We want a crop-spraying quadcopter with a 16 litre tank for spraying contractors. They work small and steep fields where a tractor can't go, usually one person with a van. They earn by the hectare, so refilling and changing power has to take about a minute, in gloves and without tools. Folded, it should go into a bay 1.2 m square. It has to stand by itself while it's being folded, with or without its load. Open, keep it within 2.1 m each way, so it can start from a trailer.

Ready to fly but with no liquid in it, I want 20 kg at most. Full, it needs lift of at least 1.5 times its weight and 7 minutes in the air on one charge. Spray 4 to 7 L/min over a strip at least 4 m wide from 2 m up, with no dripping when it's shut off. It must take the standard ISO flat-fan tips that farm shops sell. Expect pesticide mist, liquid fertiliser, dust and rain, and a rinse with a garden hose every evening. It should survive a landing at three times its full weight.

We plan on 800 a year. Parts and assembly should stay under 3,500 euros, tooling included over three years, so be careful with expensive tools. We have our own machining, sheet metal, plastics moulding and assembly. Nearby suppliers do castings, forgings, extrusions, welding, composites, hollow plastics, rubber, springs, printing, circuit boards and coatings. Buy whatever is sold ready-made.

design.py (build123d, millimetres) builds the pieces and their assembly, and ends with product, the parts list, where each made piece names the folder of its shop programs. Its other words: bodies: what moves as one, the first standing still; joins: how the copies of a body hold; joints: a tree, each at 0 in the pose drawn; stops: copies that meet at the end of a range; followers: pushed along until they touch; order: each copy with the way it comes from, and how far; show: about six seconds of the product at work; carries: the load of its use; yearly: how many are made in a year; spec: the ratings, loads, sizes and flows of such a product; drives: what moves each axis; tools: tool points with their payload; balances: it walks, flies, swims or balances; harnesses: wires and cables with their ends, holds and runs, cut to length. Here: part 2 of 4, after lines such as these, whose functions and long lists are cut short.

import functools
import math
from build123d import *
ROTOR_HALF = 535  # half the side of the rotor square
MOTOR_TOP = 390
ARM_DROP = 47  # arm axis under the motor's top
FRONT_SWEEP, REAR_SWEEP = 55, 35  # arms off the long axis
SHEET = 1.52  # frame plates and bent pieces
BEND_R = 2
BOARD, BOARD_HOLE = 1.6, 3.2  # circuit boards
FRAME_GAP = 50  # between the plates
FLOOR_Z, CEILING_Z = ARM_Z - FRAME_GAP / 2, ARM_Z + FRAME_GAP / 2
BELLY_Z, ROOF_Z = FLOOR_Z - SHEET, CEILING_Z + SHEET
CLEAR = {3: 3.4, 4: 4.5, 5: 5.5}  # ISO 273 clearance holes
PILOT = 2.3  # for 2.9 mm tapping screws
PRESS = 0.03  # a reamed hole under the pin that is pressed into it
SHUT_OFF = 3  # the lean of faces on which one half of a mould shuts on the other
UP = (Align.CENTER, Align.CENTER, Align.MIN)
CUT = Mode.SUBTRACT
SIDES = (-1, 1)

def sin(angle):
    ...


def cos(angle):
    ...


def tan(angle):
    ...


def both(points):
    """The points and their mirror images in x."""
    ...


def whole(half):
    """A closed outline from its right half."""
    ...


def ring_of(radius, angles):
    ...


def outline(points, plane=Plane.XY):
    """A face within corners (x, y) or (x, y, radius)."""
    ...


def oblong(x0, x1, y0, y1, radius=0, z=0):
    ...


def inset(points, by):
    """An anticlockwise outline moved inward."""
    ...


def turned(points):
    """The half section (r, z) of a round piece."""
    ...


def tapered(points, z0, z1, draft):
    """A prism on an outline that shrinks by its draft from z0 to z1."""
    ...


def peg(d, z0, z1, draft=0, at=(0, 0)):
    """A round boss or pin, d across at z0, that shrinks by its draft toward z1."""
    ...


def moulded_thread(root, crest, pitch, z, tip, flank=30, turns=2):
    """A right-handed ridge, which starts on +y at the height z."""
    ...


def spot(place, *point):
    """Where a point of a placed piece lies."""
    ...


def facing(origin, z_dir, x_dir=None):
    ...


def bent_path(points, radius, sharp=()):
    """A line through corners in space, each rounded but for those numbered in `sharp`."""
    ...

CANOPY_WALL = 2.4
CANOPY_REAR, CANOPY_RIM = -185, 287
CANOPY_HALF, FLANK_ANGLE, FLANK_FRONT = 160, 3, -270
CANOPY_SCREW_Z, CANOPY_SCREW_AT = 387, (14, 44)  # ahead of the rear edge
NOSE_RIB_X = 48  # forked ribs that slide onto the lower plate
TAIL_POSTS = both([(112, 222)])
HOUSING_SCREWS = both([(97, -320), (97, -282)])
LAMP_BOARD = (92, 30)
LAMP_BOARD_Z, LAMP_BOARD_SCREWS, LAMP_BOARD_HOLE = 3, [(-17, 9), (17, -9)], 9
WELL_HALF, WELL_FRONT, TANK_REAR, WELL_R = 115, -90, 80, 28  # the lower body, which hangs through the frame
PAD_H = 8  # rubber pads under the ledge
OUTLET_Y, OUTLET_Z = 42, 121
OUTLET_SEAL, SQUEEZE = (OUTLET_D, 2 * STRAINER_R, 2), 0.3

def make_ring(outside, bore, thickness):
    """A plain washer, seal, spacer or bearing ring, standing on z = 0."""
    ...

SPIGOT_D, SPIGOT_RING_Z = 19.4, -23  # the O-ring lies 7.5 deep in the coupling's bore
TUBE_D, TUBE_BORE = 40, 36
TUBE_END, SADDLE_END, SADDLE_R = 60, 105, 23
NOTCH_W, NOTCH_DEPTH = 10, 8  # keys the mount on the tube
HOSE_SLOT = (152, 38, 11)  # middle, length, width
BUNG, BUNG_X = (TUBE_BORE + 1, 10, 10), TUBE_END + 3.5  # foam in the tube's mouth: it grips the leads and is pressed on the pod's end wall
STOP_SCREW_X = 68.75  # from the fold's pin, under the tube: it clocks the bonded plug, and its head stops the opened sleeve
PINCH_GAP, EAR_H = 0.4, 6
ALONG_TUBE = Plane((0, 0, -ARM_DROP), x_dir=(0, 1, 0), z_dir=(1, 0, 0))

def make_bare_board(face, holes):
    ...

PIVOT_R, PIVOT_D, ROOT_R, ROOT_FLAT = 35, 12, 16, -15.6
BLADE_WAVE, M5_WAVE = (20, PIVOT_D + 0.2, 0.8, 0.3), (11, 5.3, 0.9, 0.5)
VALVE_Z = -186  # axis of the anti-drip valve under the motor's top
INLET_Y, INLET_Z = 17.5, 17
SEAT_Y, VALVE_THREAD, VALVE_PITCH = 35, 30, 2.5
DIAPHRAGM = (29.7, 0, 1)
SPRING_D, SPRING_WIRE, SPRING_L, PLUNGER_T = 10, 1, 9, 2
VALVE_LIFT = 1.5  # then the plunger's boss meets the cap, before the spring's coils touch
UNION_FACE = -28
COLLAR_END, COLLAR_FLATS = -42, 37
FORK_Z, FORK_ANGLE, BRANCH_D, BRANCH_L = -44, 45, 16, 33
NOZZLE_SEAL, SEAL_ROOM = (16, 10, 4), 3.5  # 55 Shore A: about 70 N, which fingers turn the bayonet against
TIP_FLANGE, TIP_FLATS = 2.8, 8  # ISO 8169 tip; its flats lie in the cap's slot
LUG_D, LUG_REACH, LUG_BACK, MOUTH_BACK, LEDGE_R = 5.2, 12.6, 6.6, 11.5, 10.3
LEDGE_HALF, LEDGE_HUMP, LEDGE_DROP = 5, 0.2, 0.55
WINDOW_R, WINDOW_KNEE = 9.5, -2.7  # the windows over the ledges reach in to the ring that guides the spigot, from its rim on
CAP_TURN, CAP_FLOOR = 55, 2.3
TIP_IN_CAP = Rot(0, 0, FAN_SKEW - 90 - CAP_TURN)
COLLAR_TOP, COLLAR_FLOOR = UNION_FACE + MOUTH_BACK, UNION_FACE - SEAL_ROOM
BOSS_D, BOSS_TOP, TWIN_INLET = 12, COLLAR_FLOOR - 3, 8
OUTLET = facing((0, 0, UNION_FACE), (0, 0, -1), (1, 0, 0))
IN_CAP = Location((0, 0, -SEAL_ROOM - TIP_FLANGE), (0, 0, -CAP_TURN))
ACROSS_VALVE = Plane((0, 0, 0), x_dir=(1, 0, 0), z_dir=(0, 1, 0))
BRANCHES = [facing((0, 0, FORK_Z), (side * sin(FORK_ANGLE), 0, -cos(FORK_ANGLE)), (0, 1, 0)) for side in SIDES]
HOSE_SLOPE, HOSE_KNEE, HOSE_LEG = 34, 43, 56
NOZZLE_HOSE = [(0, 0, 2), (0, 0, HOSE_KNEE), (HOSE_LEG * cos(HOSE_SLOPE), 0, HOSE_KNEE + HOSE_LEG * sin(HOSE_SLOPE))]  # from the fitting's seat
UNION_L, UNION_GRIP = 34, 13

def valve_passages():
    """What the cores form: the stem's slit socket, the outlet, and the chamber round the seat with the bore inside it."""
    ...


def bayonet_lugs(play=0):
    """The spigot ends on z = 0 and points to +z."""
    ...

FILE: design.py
def bayonet_ledges():
    """Each has a ramp, a notch that the seal's spring keeps the lug in, and a stop."""
    seat, r, half = -LUG_BACK - LUG_D / 2, LUG_D / 2, LEDGE_HALF
    with BuildPart() as ledges:
        with PolarLocations(0, 2):
            add(Solid.extrude(outline([(-half, -MOUTH_BACK), (half, -MOUTH_BACK), (half - 0.2, -LUG_BACK), (r + 0.3, -LUG_BACK), (r + 0.1, seat + LEDGE_HUMP),
                                       (-1.6, seat + LEDGE_HUMP), (-half, seat - LEDGE_DROP)], Plane.YZ.offset(LEDGE_R)), (3.6, 0, 0)))
        add(bayonet_lugs(0.1), mode=CUT)
    return ledges.part


def bayonet_windows():
    """The mould reaches the ledges through these; their flanks and inner sides lean where its halves shut on each other."""
    tip, y, reach = 0.8 - MOUTH_BACK, LEDGE_HALF + 0.05, LUG_REACH + 0.75
    with BuildPart() as windows:
        section = [(WINDOW_R + (WINDOW_KNEE - tip) * tan(SHUT_OFF), tip), (reach, tip), (reach + 0.25, 13), (WINDOW_R - 0.2, 13), (WINDOW_R, WINDOW_KNEE)]
        revolve(Rot(0, 0, 90) * turned(section), Axis.Z)
        add(tapered(whole([(14, -y), (14, y)]), tip, 13, -SHUT_OFF), mode=Mode.INTERSECT)
    return windows.part


def make_valve_body(drilled=True):
    r, root = BRANCH_D / 2, VALVE_THREAD / 2 - 0.9
    with BuildPart() as body:
        revolve(turned([(0, UNION_FACE), (r - 0.8, UNION_FACE), (r, UNION_FACE + 0.8), (r, 11), (10, 14), (10, 30), (0, 30)]), Axis.Z)
        barrel = [(0, 0), (6, 0), (6, 9.6), (13, 10.4, 2), (13, 23), (root, 25), (root, SEAT_Y - 0.3), (root - 0.3, SEAT_Y), (0, SEAT_Y)]
        revolve(ACROSS_VALVE.location * turned(barrel), Axis.Y)
        add([peg(11, INLET_Z, 6, at=(0, INLET_Y)), *[OUTLET * lug for lug in bayonet_lugs()]])
        add(ACROSS_VALVE * moulded_thread(root, VALVE_THREAD / 2 - 0.1, VALVE_PITCH, SEAT_Y - 6.2, 0.5))
        add(list(valve_passages()), mode=CUT)
        add(peg(6 if drilled else 4.6, INLET_Z, 7.5, at=(0, INLET_Y)), mode=CUT)
    return body.part


def make_valve_cap():
    """z = 0 is the shoulder that clamps the diaphragm's rim."""
    r, floor = VALVE_THREAD / 2, SQUEEZE / 2 + PLUNGER_T + SPRING_L
    with BuildPart() as cap:
        revolve(turned([(1, floor), (8.8, floor), (9, 0), (r, 0), (r + 0.09, -9), (r + 2.2, -9), (r + 2, 2.2, 1), (11.2, 2.2, 0.6), (10.9, floor + 2.2, 1.5), (1, floor + 2.2)]),
                Axis.Z)
        add([peg(3, -9, 1, 1, at) for at in ring_of(r + 2.3, range(0, 360, 45))])
        add(moulded_thread(r, r - 0.65, VALVE_PITCH, -7.9, 0.5))
    return cap.part


def make_valve_plunger():
    stop = PLUNGER_T + SPRING_L - VALVE_LIFT
    with BuildPart() as plunger:
        revolve(turned([(0, 0), (8.4, 0, 0.8), (8.5, PLUNGER_T), (3.8, PLUNGER_T), (3.5, stop), (2, stop), (1.8, PLUNGER_T), (0, PLUNGER_T)]), Axis.Z)
    return plunger.part


def make_diaphragm():
    return make_ring(*DIAPHRAGM)


def make_valve_spring():
    return make_ring(SPRING_D, SPRING_D - 2 * SPRING_WIRE, SPRING_L)


def make_nozzle_seal():
    return make_ring(*NOZZLE_SEAL)


def collar_room():
    """The hollow that takes the valve's outlet."""
    b, reach = BRANCH_D / 2, LUG_REACH + 0.4
    with BuildPart() as room:
        revolve(turned([(0, BOSS_TOP), (TWIN_INLET / 2, BOSS_TOP), (TWIN_INLET / 2, COLLAR_FLOOR), (b + 0.15, COLLAR_FLOOR), (b + 0.25, UNION_FACE + 3.2),
                        (b + 1.7, UNION_FACE + 3.2),
                        (b + 1.8, COLLAR_FLOOR), (reach, COLLAR_FLOOR), (reach + 0.25, COLLAR_TOP), (0, COLLAR_TOP)]), Axis.Z)
    return room.part


def make_twin_collar():
    hexagon = [(*at, 4) for at in ring_of(COLLAR_FLATS / 2 / cos(30), range(0, 360, 60))]
    with BuildPart() as collar:
        add(tapered(hexagon, COLLAR_END, COLLAR_TOP, 1))
        revolve(turned([(0, COLLAR_END), (21.8, COLLAR_END), (14.8, COLLAR_TOP), (0, COLLAR_TOP)]), Axis.Z, mode=Mode.INTERSECT)
        add(tapered(inset(hexagon, 2.3), COLLAR_END, BOSS_TOP + 0.8, 1), mode=CUT)
        add(peg(BOSS_D + 4, BOSS_TOP + 0.8, BOSS_TOP - 2, 3))
        add(peg(BOSS_D + 0.1, BOSS_TOP, BOSS_TOP - 2), mode=CUT)  # the twin body is spin-welded in here
        add([collar_room(), OUTLET * bayonet_windows()], mode=CUT)
        add(OUTLET * bayonet_ledges())
    return collar.part


def twin_passages():
    first = BRANCHES[0] * peg(10.6, BRANCH_L, -5, 0.6)
    return [first, (BRANCHES[1] * peg(9.4, BRANCH_L, 0, 0.7)).cut(first)]


def make_twin_body(drilled=True):
    b = BRANCH_D / 2
    with BuildPart() as body:
        for place in BRANCHES:
            revolve(place * turned([(0, -b), (b, -b), (b, BRANCH_L - 0.8), (b - 0.8, BRANCH_L), (0, BRANCH_L)]), Axis(place))
            add([place * Pos(0, 0, BRANCH_L) * lug for lug in bayonet_lugs()])
        split(bisect_by=Plane.XY.offset(BOSS_TOP - 2.2), keep=Keep.BOTTOM)
        add(peg(BOSS_D, BOSS_TOP, FORK_Z))
        add(twin_passages(), mode=CUT)
        if drilled:
            add(peg(TWIN_INLET, BOSS_TOP, FORK_Z), mode=CUT)
    return body.part


def cap_room():
    b, reach, mouth = BRANCH_D / 2, LUG_REACH + 0.4, spot(IN_CAP, 0, 0, -MOUTH_BACK)[2]
    with BuildPart() as room:
        add(peg(11.2, 0, CAP_FLOOR))
        extrude(TIP_IN_CAP * oblong(-TIP_FLATS / 2 - 0.1, TIP_FLATS / 2 + 0.1, -6, 6), CAP_FLOOR, mode=Mode.INTERSECT)
        revolve(turned([(0, 0), (b + 0.15, 0), (b + 0.25, -9), (b + 1.6, -9), (b + 1.8, 0), (reach, 0), (reach + 0.25, mouth), (0, mouth)]), Axis.Z)
    return room.part


def make_nozzle_cap():
    """z = 0 is the floor that bears on the tip's flange; the spray leaves toward +z."""
    mouth = spot(IN_CAP, 0, 0, -MOUTH_BACK)[2]
    with BuildPart() as cap:
        revolve(turned([(0, mouth), (15.5, mouth), (15.1, CAP_FLOOR, 1.2), (0, CAP_FLOOR)]), Axis.Z)
        with PolarLocations(0, 2):
            add(tapered([(14, -1.7), (21, -1.7, 1.2), (21, 1.7, 1.2), (14, 1.7)], mouth, -3, 1.5))  # wings
        add([peg(2.4, mouth, -2, 1, at) for at in ring_of(15.3, (60, 90, 120, 240, 270, 300))])
        add([cap_room(), IN_CAP * bayonet_windows()], mode=CUT)
        add(IN_CAP * bayonet_ledges())
    return cap.part


def make_nozzle_tip():
    with BuildPart() as tip:
        revolve(turned([(3, -TIP_FLANGE), (7.5, -TIP_FLANGE), (7.5, 0), (5.5, 0), (5.5, 8, 1.5), (0.6, 8), (0.6, 5), (3, 3)]), Axis.Z)
        extrude(outline([(0, 5.6), (1.4, 8.5), (-1.4, 8.5)], Plane.XZ), 6, both=True, mode=CUT)  # the slit that spreads the fan
        with Locations(*both([(TIP_FLATS / 2 + 1, 0)])):
            Box(2, 12, 8, align=UP, mode=CUT)
    return tip.part


def make_ear_clamp():
    with BuildPart() as clamp:
        with BuildSketch():
            Circle(10.7)
            add(oblong(9, 18, -3.5, 3.5, 2))
            Circle(10, mode=CUT)
            add(oblong(11.4, 17.3, -2.8, 2.8, 1.3), mode=CUT)
        extrude(amount=7)
    return clamp.part


def make_nozzle_hose():
    path = bent_path(NOZZLE_HOSE, 36)
    with BuildPart() as hose:
        with BuildSketch(Plane(NOZZLE_HOSE[0])):
            Circle(3)
            Circle(2, mode=CUT)
        sweep(path=path)
    return hose.part


def make_union():
    half, stop = UNION_L / 2, UNION_L / 2 - UNION_GRIP
    with BuildPart() as union:
        side = [(5, 4), (6, 6), (6, half), (4, half), (4, half + 1.2), (5.5, half + 1.2), (5.5, half + 3), (3, half + 3), (3, stop), (2, stop)]
        revolve(turned([*side, *[(r, -z) for r, z in reversed(side)]]), Axis.Z)
    return union.part


def make_push_in_fitting(tube, thread, length, flats, height, stop):
    """A straight fitting: it seats and seals on z = 0, and the tube goes in down to z = stop."""
    with BuildPart() as fitting:
        with BuildSketch():
            RegularPolygon(flats / 2, 6, major_radius=False)
        extrude(amount=4)
        revolve(turned([(0, -length), (thread / 2 - 0.6, -length), (thread / 2, 0.6 - length), (thread / 2, 0), (flats / 2 - 0.1, 0), (flats / 2 - 0.1, height - 2.5, 0.6),
                        (tube / 2 + 1, height - 2.5), (tube / 2 + 1, height - 1.4), (tube / 2 + 2, height - 1.4), (tube / 2 + 2, height), (0, height)]), Axis.Z)
        add([peg(thread * 0.6, -length, height), peg(tube, stop, height)], mode=CUT)
    return fitting.part


# ---------------------------------------------------------------- landing gear
LEG_D, LEG_WALL, LEG_SPLAY = 20, 1.5, 13
LEG_BEND = 45  # the tube cracks in a tighter bend
FRONT_LEG, REAR_LEG = (94, -150), (130, 112)  # where the legs' axes meet the lower plate
LEG_START, LEG_BOLT, LEG_SOCKET_L = 7, 29, 42  # down the leg from the plate
FRONT_KNEE, REAR_KNEE = 176, 204
SKID_ENDS = [(208, -640), (170, 680)]  # the flat, y -334 to 204, lies under the centre of gravity at every stage of folding (-260 to 150), on a slope of 10 degrees too
LEG_SOCKET_D, LEG_FLANGE, LEG_PAD, LEG_BOLT_HOLE = 28, 4, 14.5, 4.2
LEG_SCREWS = [(x, y) for x in (-16, 16) for y in (-17, 17)]
BRACE_AT, STRAP_BOLT, STRAP_EAR, STRAP_W = 98, 18.5, 4.4, 24


def leg_axis(side, leg):
    """A frame at the top of a leg, with z down the leg and y toward the nose."""
    return facing((side * leg[0], leg[1], BELLY_Z), (side * sin(LEG_SPLAY), 0, -cos(LEG_SPLAY)), (cos(LEG_SPLAY), 0, side * sin(LEG_SPLAY)))


def skid_corners(side):
    front, rear = leg_axis(side, FRONT_LEG), leg_axis(side, REAR_LEG)
    return [spot(front, 0, 0, LEG_START), spot(front, 0, 0, FRONT_KNEE), *[(side * x, y, LEG_D / 2) for x, y in SKID_ENDS],
            spot(rear, 0, 0, REAR_KNEE), spot(rear, 0, 0, LEG_START)]


def make_skid(side):
    path = bent_path(skid_corners(1), LEG_BEND)
    with BuildPart() as skid:
        with BuildSketch(Plane(path @ 0, z_dir=path % 0)):
            Circle(LEG_D / 2)
            Circle(LEG_D / 2 - LEG_WALL, mode=CUT)
        sweep(path=path)
        with Locations(*[leg_axis(1, leg) * Pos(0, 0, LEG_BOLT) * Rot(90, 0, 0) for leg in (FRONT_LEG, REAR_LEG)]):
            Cylinder(LEG_BOLT_HOLE / 2, 2 * LEG_D, mode=CUT)
        if side < 0:
            mirror(about=Plane.YZ, mode=Mode.REPLACE)
    return skid.part


def make_left_skid():
    return make_skid(-1)


def make_right_skid():
    return make_skid(1)


SOCKET_FACE = Rot(0, -LEG_SPLAY, 0)  # the plate's underside, in the frame of a right leg


def make_leg_socket(drilled=True):
    with BuildPart() as ribbed:
        add(peg(LEG_SOCKET_D, -8, LEG_SOCKET_L, 0.7))
        add(tapered(whole([(4.5, -LEG_PAD - 0.4, 1), (4.5, LEG_PAD + 0.4, 1)]), -8, LEG_BOLT + 6, 0.6))  # flats for the cross bolt
        fillet([e for e in ribbed.edges(Select.NEW) if e.length > LEG_BOLT], 1)
        with BuildPart():
            add(tapered(whole([(21, -1.5), (21, 1.5)]), -8, 34, 0.6))
            add(peg(52, -8, 34, 17), mode=Mode.INTERSECT)  # gussets
        fillet([e for e in ribbed.edges(Select.NEW) if e.length > LEG_BOLT], 1.5)
    with BuildPart() as socket:
        add(tapered(whole([(21.5, -23, 5), (21.5, 23, 5)]), -8, 12, 1))
        add(SOCKET_FACE * peg(90, LEG_FLANGE, 30), mode=CUT)
        add(peg(LEG_SOCKET_D - 0.1, -8, 14, 0.7))  # the barrel's root
        fillet([e for e in socket.edges(Select.NEW) if e.center().Z > 0], LEG_FLANGE / 2)
        add(ribbed.part)
        add(SOCKET_FACE * peg(90, 0, -30), mode=CUT)
        revolve(turned([(0, -8), (11.7, -8), (11.4, LEG_START - 2.5, 1.2), (8.7, LEG_START - 2.5), (8.6, LEG_START), (LEG_D / 2 + 0.03, LEG_START),
                        (LEG_D / 2 + 0.35, LEG_SOCKET_L - 0.8), (LEG_D / 2 + 1, LEG_SOCKET_L), (0, LEG_SOCKET_L)]), Axis.Z, mode=CUT)
        if drilled:
            add([SOCKET_FACE * peg(CLEAR[4], 0, LEG_FLANGE, at=at) for at in LEG_SCREWS], mode=CUT)
            add(Pos(0, 0, LEG_BOLT) * Rot(90, 0, 0) * peg(LEG_BOLT_HOLE, -20, 20), mode=CUT)
    return socket.part


def make_leg_clamp():
    """Half of a clamp: the leg runs along y, and z = 0 is the plane through its axis."""
    with BuildPart() as clamp:
        Cylinder(LEG_D / 2 + 3.5, STRAP_W + 2, rotation=(90, 0, 0))
        Box(60, STRAP_W + 2, STRAP_EAR, align=UP)
        add(tapered(whole([(STRAP_BOLT + 6, -STRAP_W / 2, 4), (STRAP_BOLT + 6, STRAP_W / 2, 4)]), PINCH_GAP, 15, 1.5), mode=Mode.INTERSECT)
        Cylinder(LEG_D / 2, 2 * STRAP_W, rotation=(90, 0, 0), mode=CUT)
        add([peg(CLEAR[4], 0, 6, at=(side * STRAP_BOLT, 0)) for side in SIDES], mode=CUT)
    return clamp.part


BRACE_HALF, _, BRACE_Z = spot(leg_axis(1, FRONT_LEG), -STRAP_BOLT, 0, BRACE_AT)
BRACE_L, BRACE_SECTION = round(2 * BRACE_HALF + 9), (10, 3)  # flat bar


def make_leg_brace():
    with BuildPart() as brace:
        Box(BRACE_L, *BRACE_SECTION, align=UP)
        add([peg(CLEAR[4], 0, 4, at=(side * BRACE_HALF, 0)) for side in SIDES], mode=CUT)
    return brace.part


AERIAL_D, CLIP_REACH, CLIP_T, CLIP_W = 8, 12, 2.4, 10


def make_rod_aerial(length, sleeve):
    with BuildPart() as aerial:
        revolve(turned([(0, 0), (AERIAL_D / 2, 0), (AERIAL_D / 2, sleeve), (3, sleeve + 6), (2.7, length, 2), (0, length)]), Axis.Z)
    return aerial.part


def make_p_clip():
    """It lies on z = 0 with its screw on the z axis; the rod runs along y."""
    r = AERIAL_D / 2
    with BuildPart() as clip:
        extrude(oblong(-5, CLIP_REACH, -CLIP_W / 2, CLIP_W / 2), CLIP_T)
        with Locations(Location((CLIP_REACH, 0, r + CLIP_T / 2), (90, 0, 0))):
            Cylinder(r + CLIP_T / 2, CLIP_W)
            Cylinder(r, CLIP_W, mode=CUT)
        Cylinder(2.2, 10, mode=CUT)
    return clip.part


# In a joint's own frame x runs outward along the arm from the pin, and the arm folds toward +y.
FRONT_FOLD, REAR_FOLD = 524, 609  # from the motor to the pin
FRONT_RANGE, REAR_RANGE, REAR_ROLL = 90, 130, 35
PIN_D, PIN_L, PIN_Y, PIN_SEAT = 5, 24, 16.5, 13
# The sleeve is a union nut: it screws onto the root, and its lip draws the plug's collar onto the root's butt face.
BUTT_X, COLLAR_X, PLUG_END = 13, 28, 74
LOCK_D, LOCK_PITCH, LOCK_TRAVEL = 48, 2, 32  # it is screwed off the root, then slid back along the tube to the stop screw
COLLAR_R, SLEEVE_BORE_R, LIP_R = 22.88, 22.92, 20.2
DETENT_X, DETENTS, DETENT_D = 22, 24, 2  # a ring of dimples in the collar, for the ball of the sleeve's spring plunger
CLAMP_X = (-39, -74)
ROOT_END, ROOT_SHOULDER, ROOT_NECK, ROOT_THREAD = -80, -33.9, 21, -7
ROOT_BORE, ROOT_THROAT = 34, 28


def on_seat(r):
    """A point of the 45 degree seat between collar and lip."""
    return r, COLLAR_X + TUBE_D / 2 - r


ROOT = [(19.5, ROOT_END), (TUBE_D / 2, ROOT_END + 0.5), (TUBE_D / 2, ROOT_SHOULDER), (ROOT_NECK, ROOT_SHOULDER), (ROOT_NECK, ROOT_THREAD - 4),
        (LOCK_D / 2, ROOT_THREAD), (LOCK_D / 2, BUTT_X - 1.3), (LOCK_D / 2 - 1.3, BUTT_X)]
ROOT_INSIDE = [(ROOT_THROAT / 2 + 1, BUTT_X), (ROOT_THROAT / 2, BUTT_X - 1), (ROOT_THROAT / 2, -14), (ROOT_BORE / 2, -20), (ROOT_BORE / 2, ROOT_END + 1),
               (ROOT_BORE / 2 + 1, ROOT_END)]
ROOT_BUNG, ROOT_BUNG_X = (ROOT_BORE + 1, 12, BUNG[2]), -45
SLOT_W, SLOT_FLOOR, SLOT_END, SLOT_R = 14, 9, -12.6, 4.2
CORNER_CUT = [(BUTT_X + 1, PIN_Y - 3.5), (BUTT_X - 3.8, 26)]  # lets the plug's collar swing past
TONGUE_R, TONGUE_W = 5.5, SLOT_W - M5_WAVE[2]
SPIGOT_OD, PLUG_BORE, PLUG_WEB = TUBE_BORE - 0.2, 32, 6
PLUG_WINDOW, WINDOW_Y, WINDOW_CHAMFER = 24, -2.6, 1
PLUG = [(22.5, -TONGUE_R), (22.5, BUTT_X), (COLLAR_R, BUTT_X + 0.5), on_seat(COLLAR_R), on_seat(TUBE_D / 2), (SPIGOT_OD / 2, COLLAR_X),
        (SPIGOT_OD / 2, PLUG_END - 0.6), (SPIGOT_OD / 2 - 0.6, PLUG_END)]
PLUG_INSIDE = [(PLUG_BORE / 2 + 0.6, PLUG_END), (PLUG_BORE / 2, PLUG_END - 0.6), (PLUG_BORE / 2, BUTT_X + PLUG_WEB)]
SLEEVE_START, SLEEVE_END, SLEEVE_R, RIM_R, RIM_X = -14, 34, 26, 28, 18.5  # the rim has a fine knurl for the hand
SLEEVE_THREAD = (BUTT_X - 12, BUTT_X + 2)
SLEEVE = [(SLEEVE_R - 0.3, SLEEVE_START), (SLEEVE_R, SLEEVE_START + 0.3), (SLEEVE_R, RIM_X - 2), (RIM_R, RIM_X), (RIM_R, SLEEVE_END - 1), (RIM_R - 1, SLEEVE_END)]
SLEEVE_GROOVE, RING_GROOVE = (25.5, 28.5, 26), (29.6, 32.25, 21.75)  # from, to, radius; the O-ring in the lip drags on the tube and keeps grit out
SLEEVE_INSIDE = [(LIP_R, SLEEVE_END), on_seat(LIP_R), on_seat(SLEEVE_BORE_R), (SLEEVE_BORE_R, SLEEVE_THREAD[0]), (LOCK_D / 2 + 0.2, SLEEVE_THREAD[0]),
                 (LOCK_D / 2 + 0.2, SLEEVE_START + 0.6), (LOCK_D / 2 + 0.8, SLEEVE_START)]
BALL_D, PLUNGER_D, PLUNGER_L, BALL_SINK = 2.5, 4, 9, 0.48  # spring plungers; the ball lies so deep in a dimple
DOWEL_D, DOWEL_L = 4, 8
CLAMP_W, CLAMP_T, CLAMP_BOLT = 58, 10, 24.5
PIP_D, PIP_Y = 3.9, 7  # two pips on each half's back locate it in its plate
ALONG_ARM = Plane((0, 0, 0), x_dir=(0, -1, 0), z_dir=(1, 0, 0))
# One root serves all four arms: it has a dowel hole for each way it can lie. Station, and angle from +y about x.
ROOT_DOWELS = [(CLAMP_X[1], 90), (CLAMP_X[1], -90), (CLAMP_X[0], 90 + REAR_ROLL), (CLAMP_X[0], -90 - REAR_ROLL)]


def radial(x, angle):
    return facing((x, 0, 0), (0, cos(angle), sin(angle)))


STOP_HOLES = [radial(STOP_SCREW_X, angle) for _, angle in ROOT_DOWELS]  # and so has the plug for its stop screw
DIMPLES = [radial(DETENT_X, 360 * k / DETENTS) * Pos(0, 0, COLLAR_R) for k in range(DETENTS)]


def make_arm_root():
    with BuildPart() as root:
        revolve(ALONG_ARM.location * turned(ROOT + ROOT_INSIDE), Axis.X)
        slot = [(SLOT_END, -SLOT_W / 2, SLOT_R), (20, -SLOT_W / 2), (20, SLOT_W / 2), (SLOT_END, SLOT_W / 2, SLOT_R)]
        extrude(outline(slot, Plane.XZ.offset(-SLOT_FLOOR)), 20, dir=(0, 1, 0), mode=CUT)
        extrude(outline([*CORNER_CUT, (BUTT_X + 1, 26)]), 25, both=True, mode=CUT)
        add([peg(PIN_D - PRESS, -25, 25, at=(0, PIN_Y)), peg(7.94, PIN_SEAT, 25, at=(0, PIN_Y))], mode=CUT)
        add([radial(x, a) * peg(DOWEL_D + 0.1, 15, 21) for x, a in ROOT_DOWELS], mode=CUT)
    return root.part


def make_root_bung():
    return make_ring(*ROOT_BUNG)


def make_arm_plug():
    with BuildPart() as plug:
        extrude(outline([(-TONGUE_R, PIN_Y - TONGUE_R, TONGUE_R), (BUTT_X, PIN_Y - TONGUE_R), (BUTT_X, PIN_Y + TONGUE_R), (-TONGUE_R, PIN_Y + TONGUE_R, TONGUE_R)],
                        Plane.XY.offset(-SLOT_W / 2)), TONGUE_W)
        add(ALONG_ARM * peg(50, BUTT_X, PLUG_END))
        revolve(ALONG_ARM.location * turned([*PLUG[1:], *PLUG_INSIDE, (0, BUTT_X + PLUG_WEB), (0, -TONGUE_R - 1), (PLUG[0][0], -TONGUE_R - 1)]), Axis.X, mode=Mode.INTERSECT)
        window, r, c, back = ALONG_ARM.location * Pos(-WINDOW_Y, 0), PLUG_WINDOW / 2, WINDOW_CHAMFER, BUTT_X + PLUG_WEB
        revolve(window * turned([(0, BUTT_X), (r + c, BUTT_X), (r, BUTT_X + c), (r, back - c), (r + c, back), (0, back)]), Axis(window), mode=CUT)
        add(peg(PIN_D + 0.03, -10, 10, at=(0, PIN_Y)), mode=CUT)
        add([*[place * peg(3, 15, 19) for place in STOP_HOLES], *[place * peg(DETENT_D, 1, -1) for place in DIMPLES]], mode=CUT)
    return plug.part


def make_lock_sleeve():
    with BuildPart() as sleeve:
        revolve(ALONG_ARM.location * turned(SLEEVE + SLEEVE_INSIDE), Axis.X)
        start, end, bottom = SLEEVE_GROOVE
        revolve(ALONG_ARM.location * turned([(bottom, start), (RIM_R + 1, start), (RIM_R + 1, end), (bottom, end)]), Axis.X, mode=CUT)
        add([ALONG_ARM * peg(LOCK_D, *SLEEVE_THREAD), ALONG_ARM * peg(2 * RING_GROOVE[2], *RING_GROOVE[:2])], mode=CUT)
        add(peg(PLUNGER_D, LIP_R, RIM_R, at=(DETENT_X, 0)), mode=CUT)
    return sleeve.part


def make_detent_plunger():
    """The threaded body of a spring plunger; z = 0 is the face that its ball runs on."""
    with BuildPart() as plunger:
        add(peg(PLUNGER_D, 0.15, 0.15 + PLUNGER_L))
        add(peg(BALL_D + 0.06, 0, 4), mode=CUT)
        with Locations((0, 0, 0.15 + PLUNGER_L)):
            Box(0.6, PLUNGER_D, 1.6, mode=CUT)
    return plunger.part


def make_detent_ball():
    with BuildPart() as ball:
        with Locations((0, 0, BALL_D / 2 - BALL_SINK)):
            Sphere(BALL_D / 2)
    return ball.part


def hose_slot(by=0):
    """The outline of the slot under the tube, grown by a margin, on the tube's axis."""
    middle, length, width = HOSE_SLOT
    return oblong(middle - length / 2 - by, middle + length / 2 + by, -width / 2 - by, width / 2 + by, width / 2 + by, -ARM_DROP)


def make_slot_grommet():
    with BuildPart() as grommet:
        extrude(hose_slot(0.8), -25)
        add(ALONG_TUBE * peg(TUBE_D + 1.6, 0, 200), mode=Mode.INTERSECT)
        add([ALONG_TUBE * peg(TUBE_BORE - 1.6, 0, 200), make_arm_tube(FRONT_FOLD)], mode=CUT)
        extrude(hose_slot(-1), -25, mode=CUT)
    return grommet.part


def make_arm_tube(fold):
    """Roll-wrapped carbon tube, in the pod's frame."""
    with BuildPart() as tube:
        with BuildSketch(ALONG_TUBE.offset(TUBE_END)):
            Circle(TUBE_D / 2)
            Circle(TUBE_BORE / 2, mode=CUT)
        extrude(amount=fold - COLLAR_X - TUBE_END)
        extrude(oblong(50, TUBE_END + NOTCH_DEPTH, -NOTCH_W / 2, NOTCH_W / 2, 2, -ARM_DROP), 25, mode=CUT)
        extrude(hose_slot(), -25, mode=CUT)
        add(peg(3.1, -ARM_DROP, -ARM_DROP - 25, at=(fold - STOP_SCREW_X, 0)), mode=CUT)
    return tube.part


def make_arm_clamp(drilled=True):
    """Half of a clamp: the root runs along x through the origin."""
    top = FRAME_GAP / 2
    with BuildPart() as clamp:
        add(tapered(whole([(CLAMP_T / 2, -CLAMP_W / 2, 3), (CLAMP_T / 2, CLAMP_W / 2, 3)]), PINCH_GAP, top, 1))
        add(ALONG_ARM * peg(TUBE_D, -6, 6), mode=CUT)
        for side in SIDES:
            with BuildPart(mode=CUT):
                add(tapered([(x, side * 15.5 + y, 2.4) for x, y in whole([(2.8, -5), (2.8, 5)])], top, 13, 3))
                add(ALONG_ARM * peg(TUBE_D + 5, -6, 6), mode=CUT)
            add(peg(PIP_D, top, top + 1.3, 8, (0, side * PIP_Y)))
        if drilled:
            add([peg(DOWEL_D, 15, top), *[peg(CLEAR[4], 0, top, at=(0, side * CLAMP_BOLT)) for side in SIDES]], mode=CUT)
    return clamp.part


def make_clamp_cap():
    """The upper half: the same casting, tapped for the clamp bolts from below and for the upper plate's screws from above."""
    with BuildPart() as cap:
        add(make_arm_clamp(drilled=False))
        add([peg(4, 0, FRAME_GAP / 2, at=(0, side * CLAMP_BOLT)) for side in SIDES], mode=CUT)
    return cap.part


# name, side, end, sweep, motor to pin, hand of the propeller, its angle at rest
ARMS = [("front left", -1, -1, FRONT_SWEEP, FRONT_FOLD, 1, 124), ("front right", 1, -1, FRONT_SWEEP, FRONT_FOLD, -1, 61),
        ("rear left", -1, 1, REAR_SWEEP, REAR_FOLD, -1, 45), ("rear right", 1, 1, REAR_SWEEP, REAR_FOLD, 1, 145)]
TOPS = [Pos(side * ROTOR_HALF, end * ROTOR_HALF, MOTOR_TOP) for _, side, end, *_ in ARMS]
PODS = [top * facing((0, 0, 0), (0, 0, 1), (-side * sin(sweep), -end * cos(sweep), 0)) for top, (_, side, end, sweep, *_) in zip(TOPS, ARMS)]
HUBS = [top * Rot(0, 0, arm[6]) for top, arm in zip(TOPS, ARMS)]
PIVOTS = [hub * Rot(0, 0, turn) * Pos(PIVOT_R, 0, 0) for hub in HUBS for turn in (0, 180)]
STATIONS = [pod * Pos(arm[4], 0, -ARM_DROP) * Rot(0, 0, 180) for pod, arm in zip(PODS, ARMS)]  # at the pins, upright
FOLDS = [station * Rot(roll, 0, 0) for station, roll in zip(STATIONS, (180, 0, REAR_ROLL, 180 - REAR_ROLL))]
SLEEVES = [fold * Rot(turn, 0, 0) for fold, turn in zip(FOLDS, (0, 180, -30, -150))]
CLAMPS = [station * Pos(x, 0, 0) for station in STATIONS for x in CLAMP_X]
CLAMP_BOLTS = [spot(clamp, 0, side * CLAMP_BOLT, 0)[:2] for clamp in CLAMPS for side in SIDES]
CLAMP_PIPS = [spot(clamp, 0, side * PIP_Y, 0)[:2] for clamp in CLAMPS for side in SIDES]
DECK_BOLTS = CLAMP_BOLTS[0:2] + CLAMP_BOLTS[4:6]  # of the front arms' outer clamps
PLAIN_BOLTS = [at for at in CLAMP_BOLTS if at not in DECK_BOLTS]
VALVES = [top * Pos(0, 0, VALVE_Z) * Rot(0, 0, 90 + 90 * arm[2]) for top, arm in zip(TOPS, ARMS)]
INLETS = [facing(at, (0, 0, 1), Vector(spot(pod, HOSE_SLOT[0], 0, VALVE_Z + INLET_Z)) - Vector(at))
          for pod, at in zip(PODS, [spot(valve, 0, INLET_Y, INLET_Z) for valve in VALVES])]
UNIONS = [inlet * Pos(NOZZLE_HOSE[-1]) * Rot(0, 90 - HOSE_SLOPE, 0) * Pos(0, 0, UNION_L / 2 - UNION_GRIP) for inlet in INLETS]

# ---------------------------------------------------------------- centre frame
FRAME_HALF, FRAME_REAR = 163, 246
WELL_PLAY = 1.5
WELL = (-WELL_HALF - WELL_PLAY, WELL_HALF + WELL_PLAY, WELL_FRONT - WELL_PLAY, TANK_REAR + WELL_PLAY, WELL_R + WELL_PLAY)
BATTERY_SIZE, BATTERY_Y, BAY_PLAY = (172, 116, 232), 168, 0.3  # the bay locates the pack
BAY_HALF = BATTERY_SIZE[0] / 2 + BAY_PLAY
# Battery socket and tank coupling float on rubber grommets and shoulder screws, and follow what is plugged into them
SHOULDER_D, SHOULDER_L, FLOAT_HOLE = 5, 6, 8
FLOAT_LIP = (SHOULDER_L - SHEET) / 2
SOCKET_X, SOCKET_H, CONTACT_D, CONTACT_PITCH = 108, 27, 8, 14
SOCKET_SCREWS = [(SOCKET_X, BATTERY_Y + side * 23) for side in SIDES]
SPACER_D = 8
FOLD_STOP = spot(FOLDS[1], PIN_Y - TUBE_D / 2 - SPACER_D / 2, 95, 0)[:2]  # the spacer that a folded front arm meets
CATCH_X, CATCH_Y, CATCH_SEAT = PIN_Y + 16, 110, 2.2  # the arm rides over a rubber bumper on a springy ear, which keeps it folded
CATCHES = both([spot(FOLDS[1], CATCH_X, CATCH_Y, 0)[:2]])
FRONT_LEG_SCREWS, REAR_LEG_SCREWS = [both([(x + dx, y + dy) for dx, dy in LEG_SCREWS]) for x, y in (FRONT_LEG, REAR_LEG)]
LEG_POSTS = FRONT_LEG_SCREWS[:2] + FRONT_LEG_SCREWS[-2:]  # spacers that tie each front leg to both plates, beside the tank's pad
SPACERS = both([FOLD_STOP, (155, -80), (130, 57)]) + TAIL_POSTS
BEAM_Y, BEAM_HALF, BEAM_SECTION = REAR_LEG[1] + LEG_SCREWS[0][1], 156, (FRAME_GAP, 20, 2)
BEAM_BACK = BEAM_Y - 10
BEAM_LEG_SCREWS = [at for at in REAR_LEG_SCREWS if at[1] == BEAM_Y]
BEAM_LOWER, BEAM_UPPER = both([(45, BEAM_Y)]), both([(72, BEAM_Y), (146, BEAM_Y)])
HANGER_TAB, HANGER_PITCH = 13, 41
HANGER_SCREWS = both([(BAY_HALF + SHEET + BEND_R + HANGER_TAB / 2, BATTERY_Y + side * HANGER_PITCH) for side in SIDES])
PLATE_NUTS = FRONT_LEG_SCREWS[2:-2] + [at for at in REAR_LEG_SCREWS if at[1] != BEAM_Y] + HANGER_SCREWS
CLINCH_HOLE, CLINCH_SHANK = {3: 4.2, 4: 5.4}, 0.9
GUIDE_WALL, GUIDE_WING, GUIDE_SKIRT = 3, 46, (70, 40)
GUIDES = [Pos(0, WELL[2], FLOOR_Z), Pos(0, WELL[3], FLOOR_Z) * Rot(0, 0, 180)]
GUIDE_BOSSES = both([(WELL[1] + 6, GUIDE_WING - 6), (112.5, 4.5)])
GUIDE_SCREWS = [spot(guide, *at, 0)[:2] for guide in GUIDES for at in GUIDE_BOSSES]
TANK_PADS = both([(125, -120), (131, 37)])
# Quarter-turn latches: a peg in a slot of the upper plate stops each at both ends, and a sprung ball drops into a hole there
LATCH_T, LATCH_REACH, LATCH_R, LATCH_PEG, LATCH_BEVEL = 4, 25, 9.5, 3, 1
LATCH_AT = [(-102, BATTERY_Y), (SOCKET_X + 30, BATTERY_Y), *both([(92, BEAM_Y)])]  # two for the battery, two for the tank
LATCHES = [Location((*at, ROOF_Z), (0, 0, shut)) for at, shut in zip(LATCH_AT, (0, 180, -90, -90))]
LATCH_WAYS = SIDES * 2  # how each turns to open
LATCH_SEAT, NUT_ROOM = CLINCH_SHANK - SHEET, 8.5  # its screw's shoulder seats on a clinch nut, which the cross beam clears
STANDOFF_H = 8
PDB = Pos(0, -292, FLOOR_Z + STANDOFF_H)  # the distribution board
PDB_OUTLINE = whole([(44, -56, 4), (66, -36, 4), (66, 32, 4), (38, 56, 4)])
PDB_SCREWS = both([(38, -49), (60, -2), (46, 39)])
POWER_PADS, POWER_HOLE = [(8, 45), (23, 45)], 7.2
ARM_SOCKETS, THROTTLE_SOCKETS = both([(12, 29), (52, 23)]), both([(28, 29), (37, 22)])
CONTROLLER, CONTROLLER_SIZE, DAMPER_T = PDB * Pos(0, -10, BOARD), (44, 60, 16), 3
DAMPER = (-20, 20, -28, 28, 4)
TEES = [(0, -171), (0, -120)]  # for the front and the rear nozzles
TEE_Z, TEE_REACH, TEE_STEM, TEE_D = FLOOR_Z + 20, 20, 28, 14.6
GROMMET_HOLE, GROMMET_BORE = 18, 14
POWER_WINDOW = (-33, 33, -258, -235, 8)
# Tie bridges in the right half of the lower plate: x, y and direction. Cables and hoses hang under it; the rear arm's harness lies on it.
CABLE_TIES, HOSE_TIES, ARM_TIE = [(46, -132, 50), (130, -70, 80), (131, 32, 90)], [(147, -62, 85), (145, 62, 100)], (84, -112, 10)
TIES = [(side * x, y, side * turn) for x, y, turn in (*CABLE_TIES, *HOSE_TIES, ARM_TIE) for side in SIDES]
DECK_LIFT, DECK_TAB = 5, 14.5
DECK_Z = ROOF_Z + DECK_LIFT
MAST, MAST_H = Pos(0, -210, DECK_Z + SHEET), 96  # it lifts aerial and compass under the canopy's crown, away from the power leads and over the tank's shoulders
GNSS, GNSS_D, GNSS_H = MAST * Pos(0, 0, MAST_H), 52, 14

def frame_side(ear=False):
    """The edge that both plates share, from the front arm round to the tail."""
    front = lambda x, y, r: (*spot(FOLDS[1], x, y, 0)[:2], r)
    rear = lambda x, y, r: (*spot(STATIONS[3], x, -y, 0)[:2], r)
    corner = [front(0, CATCH_Y - 12, 4), front(CATCH_X + 9, CATCH_Y - 9, 8), front(CATCH_X + 9, CATCH_Y + 8, 8), (FRAME_HALF, -120, 12)] if ear else [(FRAME_HALF, -152, 8)]
    waist = [(FRAME_HALF - 4, 134, 15), (139, 170, 20)] if ear else [(FRAME_HALF - 4, 110, 15), (153, 179, 8), (139, 183, 2)]
    return [front(-31, 28, 6), front(0, 48, 10), *corner, (FRAME_HALF, -52, 10), rear(-31, 32, 6), rear(-31, -24, 4), (FRAME_HALF - 4, 84, 20),
            *waist, (139, 226, 8), (120, FRAME_REAR, 8)]


def make_plate(edge, windows, holes):
    with BuildPart() as plate:
        with BuildSketch():
            add(outline(edge))
            add(windows, mode=CUT)
            for d, places in holes:
                with Locations(*places):
                    Circle(d / 2, mode=CUT)
        extrude(amount=SHEET)
    return plate.part


def battery_bay(ledge=0):
    y0, y1 = BATTERY_Y - BATTERY_SIZE[1] / 2 - BAY_PLAY, BATTERY_Y + BATTERY_SIZE[1] / 2 + BAY_PLAY
    notch = [(BAY_HALF, BATTERY_Y - 23, 2), (ledge, BATTERY_Y - 23, 5), (ledge, BATTERY_Y + 23, 5), (BAY_HALF, BATTERY_Y + 23, 2)] if ledge else []
    return outline([(-BAY_HALF, y0, 8), (BAY_HALF, y0, 8), *notch, (BAY_HALF, y1, 8), (-BAY_HALF, y1, 8)])


def tank_well(back):
    """A plate's opening stands back from the guides, so that the tank slides on these alone."""
    x0, x1, y0, y1, r = WELL
    return oblong(x0 - 1, x1 + 1, y0 - back, y1 + back, r + 2)


def make_lower_plate():
    beside_arm = [(*spot(FOLDS[1], x, -32, 0)[:2], 5) for x in (44, -31)]
    edge = whole([(0, -378, 60), (NOSE_RIB_X + 10, -366, 20), (120, -320, 10), *beside_arm, *frame_side(ear=True)])
    slots = [Pos(x, y) * Rot(0, 0, turn) * oblong(-2.5, 2.5, side * 4 - 1, side * 4 + 1, 0.8) for x, y, turn in TIES for side in SIDES]
    windows = [tank_well(GUIDE_WALL + 0.3), battery_bay(), oblong(*POWER_WINDOW), oblong(SOCKET_X - 10, SOCKET_X + 10, BATTERY_Y - 15, BATTERY_Y + 15, 8),
               oblong(-48, 48, -328, -272, 10), *slots]
    return make_plate(edge, windows, [(CLEAR[4], CLAMP_BOLTS + SPACERS + LEG_POSTS + BEAM_LEG_SCREWS + BEAM_LOWER), (CLINCH_HOLE[4], PLATE_NUTS), (GROMMET_HOLE, TEES),
                                      (PIP_D + 0.2, CLAMP_PIPS), (FLOAT_HOLE, SOCKET_SCREWS),
                                      (CLEAR[3], GUIDE_SCREWS + HOUSING_SCREWS + CATCHES + [spot(PDB, *at, 0)[:2] for at in PDB_SCREWS])])


def make_upper_plate():
    edge = whole([(*spot(FOLDS[1], -88, -32, 0)[:2], 10), (*spot(FOLDS[1], -31, -32, 0)[:2], 6), *frame_side()])
    hatch = outline(whole([(22, -180, 10), (96, -130, 10), (96, -110, 8)]))
    slots = [Pos(0, 0, -ROOF_Z) * latch * SlotArc(CenterArc((0, 0), LATCH_R, 180, 90 * turn), LATCH_PEG + 0.2) for latch, turn in zip(LATCHES, LATCH_WAYS)]
    detents = [spot(latch, *at, 0)[:2] for latch, turn in zip(LATCHES, LATCH_WAYS) for at in ring_of(LATCH_R, (0, 90 * turn))]
    return make_plate(edge, [tank_well(1.8), battery_bay(SOCKET_X + 16), hatch, *slots],
                      [(CLEAR[4], CLAMP_BOLTS + SPACERS + LEG_POSTS + BEAM_UPPER), (PIP_D + 0.2, CLAMP_PIPS), (CLINCH_HOLE[4], LATCH_AT), (DETENT_D, detents)])


def make_cross_beam():
    height, width, wall = BEAM_SECTION
    with BuildPart() as beam:
        with BuildSketch(Plane.YZ):
            Rectangle(width, height, align=(Align.MIN, Align.CENTER))
            with Locations((wall, 0)):
                Rectangle(width, height - 2 * wall, align=(Align.MIN, Align.CENTER), mode=CUT)
        extrude(amount=BEAM_HALF, both=True)
        for side, places in ((-1, BEAM_LEG_SCREWS + BEAM_LOWER), (1, BEAM_UPPER)):
            add([peg(CLINCH_HOLE[4], 0, side * height, at=(x, y - BEAM_BACK)) for x, y in places], mode=CUT)
        add([peg(NUT_ROOM, 0, height, at=(x, y - BEAM_BACK)) for x, y in LATCH_AT[2:]], mode=CUT)
    return beam.part


SPACER_TAP, SPACER_DRILL = 10, 13


def make_frame_spacer():
    with BuildPart() as spacer:
        Cylinder(SPACER_D / 2, FRAME_GAP)
        for side in SIDES:
            end = side * FRAME_GAP / 2
            add([peg(4, end, end - side * SPACER_TAP), peg(3.3, end, end - side * SPACER_DRILL)], mode=CUT)
    return spacer.part


def make_tank_guide():
    """It lines one end of the tank's opening; its inside leans out as a lead-in, and its skirt guides the tank below the frame."""
    half, r, w = WELL[1], WELL[4], GUIDE_WALL
    plan = whole([(half + w, -w, r + w), (half + w, GUIDE_WING), (half, GUIDE_WING), (half, 0, r)])
    with BuildPart() as guide:
        add(tapered(plan, 0, FRAME_GAP - 0.2, 0.8))
        add(tapered(whole([(GUIDE_SKIRT[0], -w), (GUIDE_SKIRT[0], 0)]), 0, -GUIDE_SKIRT[1], 0.8))
        add([peg(8, 0, 10, 1, at) for at in GUIDE_BOSSES])
        add([peg(PILOT, 0, 10, -0.6, at) for at in GUIDE_BOSSES], mode=CUT)
    return guide.part


def make_bent(edge, windows, holes, flanges):
    """A plate with square flanges. Each is (from, to, straight length, up 1 or down -1, holes (along, out, d)), on an edge that has the plate on its left."""
    with BuildPart() as piece:
        add(make_plate(edge, windows, holes))
        for a, b, length, up, drills in flanges:
            along = (Vector(b) - Vector(a)).normalized()
            across = Plane(Vector(a) + Vector(0, 0, SHEET / 2), x_dir=along.cross(Vector(0, 0, 1)), z_dir=-along)
            half, outer, tip = SHEET / 2, BEND_R + SHEET, SHEET / 2 + BEND_R + length
            section = [(0, -half), (outer, -half, outer), (outer, tip), (BEND_R, tip), (BEND_R, half, BEND_R), (0, half)]
            extrude(outline([(p[0], up * p[1], *p[2:]) for p in section], across), math.dist(a, b), dir=along)
            for u, v, d in drills:
                add(across.location * Pos(0, up * (half + BEND_R + v), -u) * Rot(0, 90, 0) * peg(d, 0, 5), mode=CUT)
    return piece.part


def flank_point(side, ahead):
    by = CANOPY_WALL + SHEET + BEND_R
    return side * (CANOPY_HALF - ahead * sin(FLANK_ANGLE) - by * cos(FLANK_ANGLE)), CANOPY_REAR - ahead * cos(FLANK_ANGLE) + by * sin(FLANK_ANGLE)


DECK_SPAN, DECK_NUT = (1, 55), CANOPY_SCREW_Z - DECK_Z - SHEET - BEND_R
DECK_FRONT = flank_point(1, DECK_SPAN[1])[1]
# The bridge is cut back over each front sleeve, for the fingers
DECK_PLATE = (whole([(8, -220, 4), (14, -214, 4), (30, -214, 8), (48, DECK_FRONT, 4), (70, DECK_FRONT, 4), (92, -208, 8), (134, -208, 8), (140, DECK_FRONT, 3),
                     flank_point(1, DECK_SPAN[1]), flank_point(1, DECK_SPAN[0])]),
              [], [(CLEAR[4], [*DECK_BOLTS, spot(MAST, 0, 0, 0)[:2]])],
              [(flank_point(side, a), flank_point(side, b), DECK_TAB, 1, [(abs(s - a), DECK_NUT, CLINCH_HOLE[3]) for s in CANOPY_SCREW_AT])
               for side, (a, b) in ((1, DECK_SPAN[::-1]), (-1, DECK_SPAN))])


def make_canopy_bridge():
    return make_bent(*DECK_PLATE)


def make_distribution_board():
    return make_bare_board(outline(PDB_OUTLINE), [*[(at, BOARD_HOLE) for at in PDB_SCREWS], *[(at, POWER_HOLE) for at in POWER_PADS]])


def make_lamp_board():
    w, h = LAMP_BOARD
    return make_bare_board(oblong(-w / 2, w / 2, -h / 2, h / 2, 4), [((0, 0), LAMP_BOARD_HOLE), *[(at, BOARD_HOLE) for at in LAMP_BOARD_SCREWS]])


def make_damping_pad():
    with BuildPart() as pad:
        extrude(oblong(*DAMPER), DAMPER_T)
    return pad.part


def make_satellite_receiver():
    with BuildPart() as receiver:
        revolve(turned([(0, 0), (GNSS_D / 2, 0), (GNSS_D / 2, GNSS_H - 2, 4), (0, GNSS_H)]), Axis.Z)
    return receiver.part


def make_receiver_mast():
    with BuildPart() as mast:
        revolve(turned([(2, 0), (9, 0), (9, 3), (5, 5), (5, MAST_H - 5), (20, MAST_H - 1.5), (20, MAST_H), (0, MAST_H), (0, 10), (2, 10)]), Axis.Z)
    return mast.part


def make_float_grommet():
    """It lines a hole in a sheet that lies on z = 0."""
    bore, r, top = SHOULDER_D / 2, FLOAT_HOLE / 2, SHEET + FLOAT_LIP
    with BuildPart() as grommet:
        revolve(turned([(bore, -FLOAT_LIP), (r, -FLOAT_LIP), (r + 1, -1), (r + 1, 0), (r, 0), (r, SHEET), (r + 1.5, SHEET), (r + 1.5, top, 0.8), (bore, top)]), Axis.Z)
    return grommet.part


def make_grommet():
    r, lip, bore = GROMMET_HOLE / 2, GROMMET_HOLE / 2 + 2.5, GROMMET_BORE / 2
    with BuildPart() as grommet:
        revolve(turned([(bore, -2.5), (r - 0.5, -2.5), (r + 0.9, -0.6), (r + 0.9, 0), (r, 0), (r, SHEET), (lip, SHEET), (lip, SHEET + 2, 1), (bore, SHEET + 2, 1)]), Axis.Z)
    return grommet.part


def make_tee():
    with BuildPart() as tee:
        add([peg(TEE_D, 7, -TEE_STEM), ALONG_ARM * peg(12, -TEE_REACH, TEE_REACH)])
        add([peg(5.5, 3, -TEE_STEM), peg(8, 16 - TEE_STEM, -TEE_STEM), ALONG_ARM * peg(4, -TEE_REACH, TEE_REACH)], mode=CUT)
        add([ALONG_ARM * peg(6, side * 7, side * TEE_REACH) for side in SIDES], mode=CUT)
    return tee.part


# ---------------------------------------------------------------- battery bay and pumps
BATTERY_Z = ROOF_Z - BATTERY_SIZE[2]  # the latches ride up on the pack and keep it down on its rubber pads
SHELF_Z = BATTERY_Z - PAD_H - SHEET  # its underside
SHELF_EDGE, SHELF_SPAN, SHELF_LIP, SHELF_TIES = BAY_HALF - BEND_R - SHEET, (2, 226), 12, both([(59, 82)])
SHELF_SCREW_Y, SHELF_SCREW_Z = (BATTERY_Y - 48, BATTERY_Y + 48), SHELF_Z - BEND_R - SHELF_LIP / 2
COUPLING, COUPLING_R = Pos(0, OUTLET_Y, SHELF_Z - FLOAT_LIP), 40
COUPLING_SCREWS, COUPLING_FLANGE, CUP_BORE = ring_of(34, (45, 135, 225, 315)), 3, 48
COUPLING_MOUNTS = [(x, y + OUTLET_Y) for x, y in COUPLING_SCREWS]
FUNNEL_R, FUNNEL_SLOPE, FUNNEL_WALL = 26.5, 30, 3  # the cup's floor leads the tank's spigot into the throat
THROAT_R, THROAT_Z, OPENER_Z = 11, -20, -29  # the pin lets the tank's valve shut before the O-ring leaves its seat
PORT_X, PORT_Z, SENSOR_Y = 20, -44, 18
PORT_D, PORT_PITCH, PORT_L = 13.16, 1.337, 7  # G1/4
SUCTION_ELBOW, DELIVERY_ELBOW = (12, 21, 17.5, 30), (8, 15, 15.5, 23.5)  # hose, body, height of the hose's axis, reach
PUMP_Y, PUMP_PORT, PUMP_FOOT_H = 122, 12, 10
PUMPS = [Pos(side * (PORT_X + SUCTION_ELBOW[2]), PUMP_Y, SHELF_Z - FLOAT_LIP + PORT_Z + PUMP_PORT) for side in SIDES]
PUMP_TOP, PUMP_FEET = FLOAT_LIP - PORT_Z - PUMP_PORT, [(x, y) for x in (-26, 26) for y in (26, 56)]
PUMP_SCREWS = [spot(pump, *at, 0)[:2] for pump in PUMPS for at in PUMP_FEET]
BATTERY_PADS = both([(66, BATTERY_Y + side * 42) for side in SIDES])
METER_Z, METER_SCREWS, METER_REACH, METER_AXIS = 212, (-11, 11), 32, 11
HANGERS = [facing((side * BAY_HALF, BATTERY_Y, 0), (side, 0, 0), (0, side, 0)) for side in SIDES]  # y up, z outward
METERS = [hanger * Pos(0, METER_Z, SHEET) for hanger in HANGERS]
SHELF = (whole([(SHELF_EDGE, y) for y in SHELF_SPAN]),
         [oblong(-50, 50, 192, 216, 8), oblong(-50, 50, 90, 134, 10), *[oblong(x - 15, x + 15, 14, y - 3, 8) for x, y in SHELF_TIES],
          *[oblong(x - 2.5, x + 2.5, y + 3, y + 5, 0.8) for x, y in SHELF_TIES]],
         [(CUP_BORE, [(0, OUTLET_Y)]), (FLOAT_HOLE, COUPLING_MOUNTS), (CLEAR[4], PUMP_SCREWS)],
         [((side * SHELF_EDGE, a), (side * SHELF_EDGE, b), SHELF_LIP, -1, [(abs(y - a), SHELF_LIP / 2, CLINCH_HOLE[3]) for y in SHELF_SCREW_Y])
          for side, (a, b) in ((1, SHELF_SPAN), (-1, SHELF_SPAN[::-1]))])
HANGER_HALF, HANGER_TOP, HANGER_FOOT = BATTERY_SIZE[1] / 2 + BAY_PLAY - BEND_R, BELLY_Z - BEND_R - SHEET, SHELF_Z - BEND_R - SHELF_LIP
HANGER = (whole([(HANGER_HALF, HANGER_FOOT, 3), (HANGER_HALF, HANGER_TOP)]),
          [oblong(-42, 42, 142, 188, 10), oblong(-42, 42, 236, 296, 10)],
          [(CLEAR[3], [(y - BATTERY_Y, SHELF_SCREW_Z) for y in SHELF_SCREW_Y] + [(x, METER_Z) for x in METER_SCREWS])],
          [*[((side * HANGER_PITCH + 12, HANGER_TOP), (side * HANGER_PITCH - 12, HANGER_TOP), HANGER_TAB, 1, [(12, HANGER_TAB / 2, CLEAR[4])]) for side in SIDES],
           ((HANGER_HALF, 140), (HANGER_HALF, 296), 10, -1, []), ((-HANGER_HALF, 296), (-HANGER_HALF, 140), 10, -1, [])])


def make_pump_shelf():
    return make_bent(*SHELF)


def make_battery_hanger():
    return make_bent(*HANGER)


def make_battery():
    """z = 0 is its top; the ledge on its right carries the contacts."""
    w, length, h = BATTERY_SIZE
    ledge = FLOOR_Z + FLOAT_LIP + SOCKET_H + 1.5 - BATTERY_Z - h
    with BuildPart() as battery:
        extrude(oblong(-w / 2, w / 2, -length / 2, length / 2, 10), -h)
        chamfer(battery.edges().group_by(Axis.Z)[0], 3)
        extrude(oblong(w / 2 - 10, SOCKET_X + 14, -21, 21, 4), ledge)
        for at in [(SOCKET_X, side * CONTACT_PITCH / 2) for side in SIDES]:
            add([peg(CONTACT_D, ledge, ledge + 14, at=at), peg(CONTACT_D + 4, ledge, ledge + 2, 45, at)], mode=CUT)
        extrude(outline(whole([(44, 24, 8), (48, 0), (60, 0), (54, 35, 14)]), Plane.XZ), 10, both=True)  # handle
        with Locations(*[(0, side * length / 2, -60 - 22 * k) for side in SIDES for k in range(7)]):
            Box(120, 3, 8, mode=CUT)  # cooling flutes
        with Locations(*both([(w / 2, 0, -h)])):
            Box(5, 32, h - 40, align=UP, mode=CUT)  # clears the flow meters' screws
        add(peg(12, 0, 1, at=(0, 34)))  # power button
    return battery.part


def make_battery_socket():
    with BuildPart() as socket:
        extrude(oblong(-13, 13, -28, 28, 4), SOCKET_H)
        add([peg(CONTACT_D, SOCKET_H, SOCKET_H + 12, at=(0, side * CONTACT_PITCH / 2)) for side in SIDES])
        chamfer(socket.edges().group_by(Axis.Z)[-1], 1)
        add([peg(4, 0, 10, at=(0, y - BATTERY_Y)) for _, y in SOCKET_SCREWS], mode=CUT)
    return socket.part


def make_battery_latch(tapped=True):
    """The tank's latches are the same piece. It has one wing for the fingers; the boss in front takes the spring plunger."""
    plan = [(-13, -6.5, 5), (LATCH_REACH, -5.5, 4), (LATCH_REACH, 5.5, 4), (-13, 6.5, 5)]
    with BuildPart() as latch:
        add([tapered(plan, LATCH_BEVEL, LATCH_T, 1), tapered(plan, LATCH_BEVEL, 0, 55)])
        add([peg(9, 3, LATCH_SEAT + SHOULDER_L - 0.15, 1), peg(8, 3, 9, 1, (LATCH_R, 0)), peg(LATCH_PEG, 0, -1.3, 1, (-LATCH_R, 0))])
        add(tapered([(-12.6, -1.5, 1), (-5.5, -1.5, 1), (-5.5, 1.5, 1), (-12.6, 1.5, 1)], 3, 16, 1.5))
        add([peg(SHOULDER_D + 0.2, 0, SHOULDER_L), peg(PLUNGER_D if tapped else 3, 0, 9, at=(LATCH_R, 0))], mode=CUT)
    return latch.part


def on_funnel(r, wall=0):
    """The point (r, z) on the cup's floor, or on the outside of its wall."""
    return r, THROAT_Z + (r - THROAT_R) * tan(FUNNEL_SLOPE) - wall / cos(FUNNEL_SLOPE)


def coupling_bore():
    """The cup, the seat of the O-ring, and the pin that opens the tank's valve."""
    r, floor = SPIGOT_D / 2 + 0.1, PORT_Z - 9
    with BuildPart() as bore:
        revolve(turned([(0, 0), (CUP_BORE / 2, 0), (*on_funnel(CUP_BORE / 2 - 0.6), 1), on_funnel(THROAT_R), (r + 0.2, THROAT_Z - 2), (r - 0.12, floor, 1),
                        (2.4, floor, 1), (1.6, OPENER_Z, 1), (0, OPENER_Z)]), Axis.Z)
    return bore.part


def make_tank_coupling(drilled=True):
    floor = PORT_Z - 12
    with BuildPart() as coupling:
        revolve(turned([(0, 0), (COUPLING_R, 0), (COUPLING_R, -COUPLING_FLANGE), (27, -COUPLING_FLANGE, 1), (*on_funnel(FUNNEL_R, FUNNEL_WALL), 3),
                        (*on_funnel(12.8, FUNNEL_WALL), 1), (12.5, floor + 0.6, 2), (0, floor)]), Axis.Z)
        add([*[Pos(0, 0, PORT_Z) * (ALONG_ARM * peg(19.6, 0, side * PORT_X, 1)) for side in SIDES], Pos(0, 0, PORT_Z) * (ACROSS_VALVE * peg(15.6, 0, SENSOR_Y, 1))])
        add(coupling_bore(), mode=CUT)
        add([Pos(0, 0, PORT_Z) * (ALONG_ARM * (peg(PORT_D, side * PORT_X, side * 6) if drilled else peg(11.6, side * PORT_X, side * 6, 1))) for side in SIDES], mode=CUT)
        add(Pos(0, 0, PORT_Z) * (ACROSS_VALVE * (peg(10, SENSOR_Y, 7) if drilled else peg(8.8, SENSOR_Y, 7, 1))), mode=CUT)
        add([peg(4.1, 0, -COUPLING_FLANGE, at=at) for at in COUPLING_SCREWS], mode=CUT)
    return coupling.part


def make_push_in_elbow(tube, body, height, reach):
    """A G1/4 swivel elbow: it seats on z = 0, and the hose goes in from +x."""
    outlet = Location((0, 0, height), (0, 90, 0))
    with BuildPart() as elbow:
        with BuildSketch():
            RegularPolygon(8, 6, major_radius=False)
        extrude(amount=5.5)
        add([peg(PORT_D, 0, -PORT_L), peg(body - 1.5, 5.5, height)])
        revolve(outlet * turned([(0, -body / 2), (body / 2, -body / 2, body / 3), (body / 2, reach - 3, 0.6), (tube / 2 + 1, reach - 3), (tube / 2 + 1, reach - 1.9),
                                 (tube / 2 + 2, reach - 1.9), (tube / 2 + 2, reach), (0, reach)]), Axis(outlet))
        add([peg(0.66 * tube, -PORT_L, height), outlet * peg(0.7 * tube, -0.36 * tube, reach), outlet * peg(tube, 7, reach)], mode=CUT)
    return elbow.part


def make_level_sensor():
    with BuildPart() as sensor:
        with BuildSketch():
            RegularPolygon(6.5, 6, major_radius=False)
        extrude(amount=5)
        revolve(turned([(0, -12), (3.5, -8), (5, -8), (5, 12), (0, 12)]), Axis.Z)
    return sensor.part


PUMP_LEAD = (0, 40, -33)


def make_pump():
    """Its axis is y, with the head's face on y = 0: inlet below, outlet above."""
    with BuildPart() as pump:
        extrude(ACROSS_VALVE * oblong(-26, 26, -26, 26, 9), 24)
        revolve(ACROSS_VALVE.location * turned([(0, 24), (25, 24), (25, 62, 3), (18, 62), (18, 86), (4, 86), (4, 66), (0, 66)]), Axis.Y)
        extrude(oblong(-32, 32, 20, 62, 6, PUMP_TOP), -PUMP_FOOT_H)
        extrude(oblong(-16, 16, PUMP_LEAD[1], 60, 3, PUMP_LEAD[2] - 6), 23)  # its controller
        add([ACROSS_VALVE * peg(5.5, 0, -2, at=(x, z)) for x in (-20, 20) for z in (-20, 20)])  # the head's screws
        add([ACROSS_VALVE * peg(PORT_D, 0, 12, at=(0, side * PUMP_PORT)) for side in SIDES], mode=CUT)
        add(ACROSS_VALVE * peg(40, 10, 18), mode=CUT)  # the chamber before the diaphragm
        add([peg(4, PUMP_TOP, PUMP_TOP - PUMP_FOOT_H, at=at) for at in PUMP_FEET], mode=CUT)
    return pump.part


def make_pump_rotor():
    with BuildPart() as rotor:
        revolve(ACROSS_VALVE.location * turned([(0, 66), (3.98, 66), (3.98, 88), (18.5, 88), (18.5, 64), (22, 64), (22, 92, 2), (0, 92)]), Axis.Y)
        add([ACROSS_VALVE * peg(7, 87, 93, at=at) for at in ring_of(12, range(0, 360, 60))], mode=CUT)
    return rotor.part
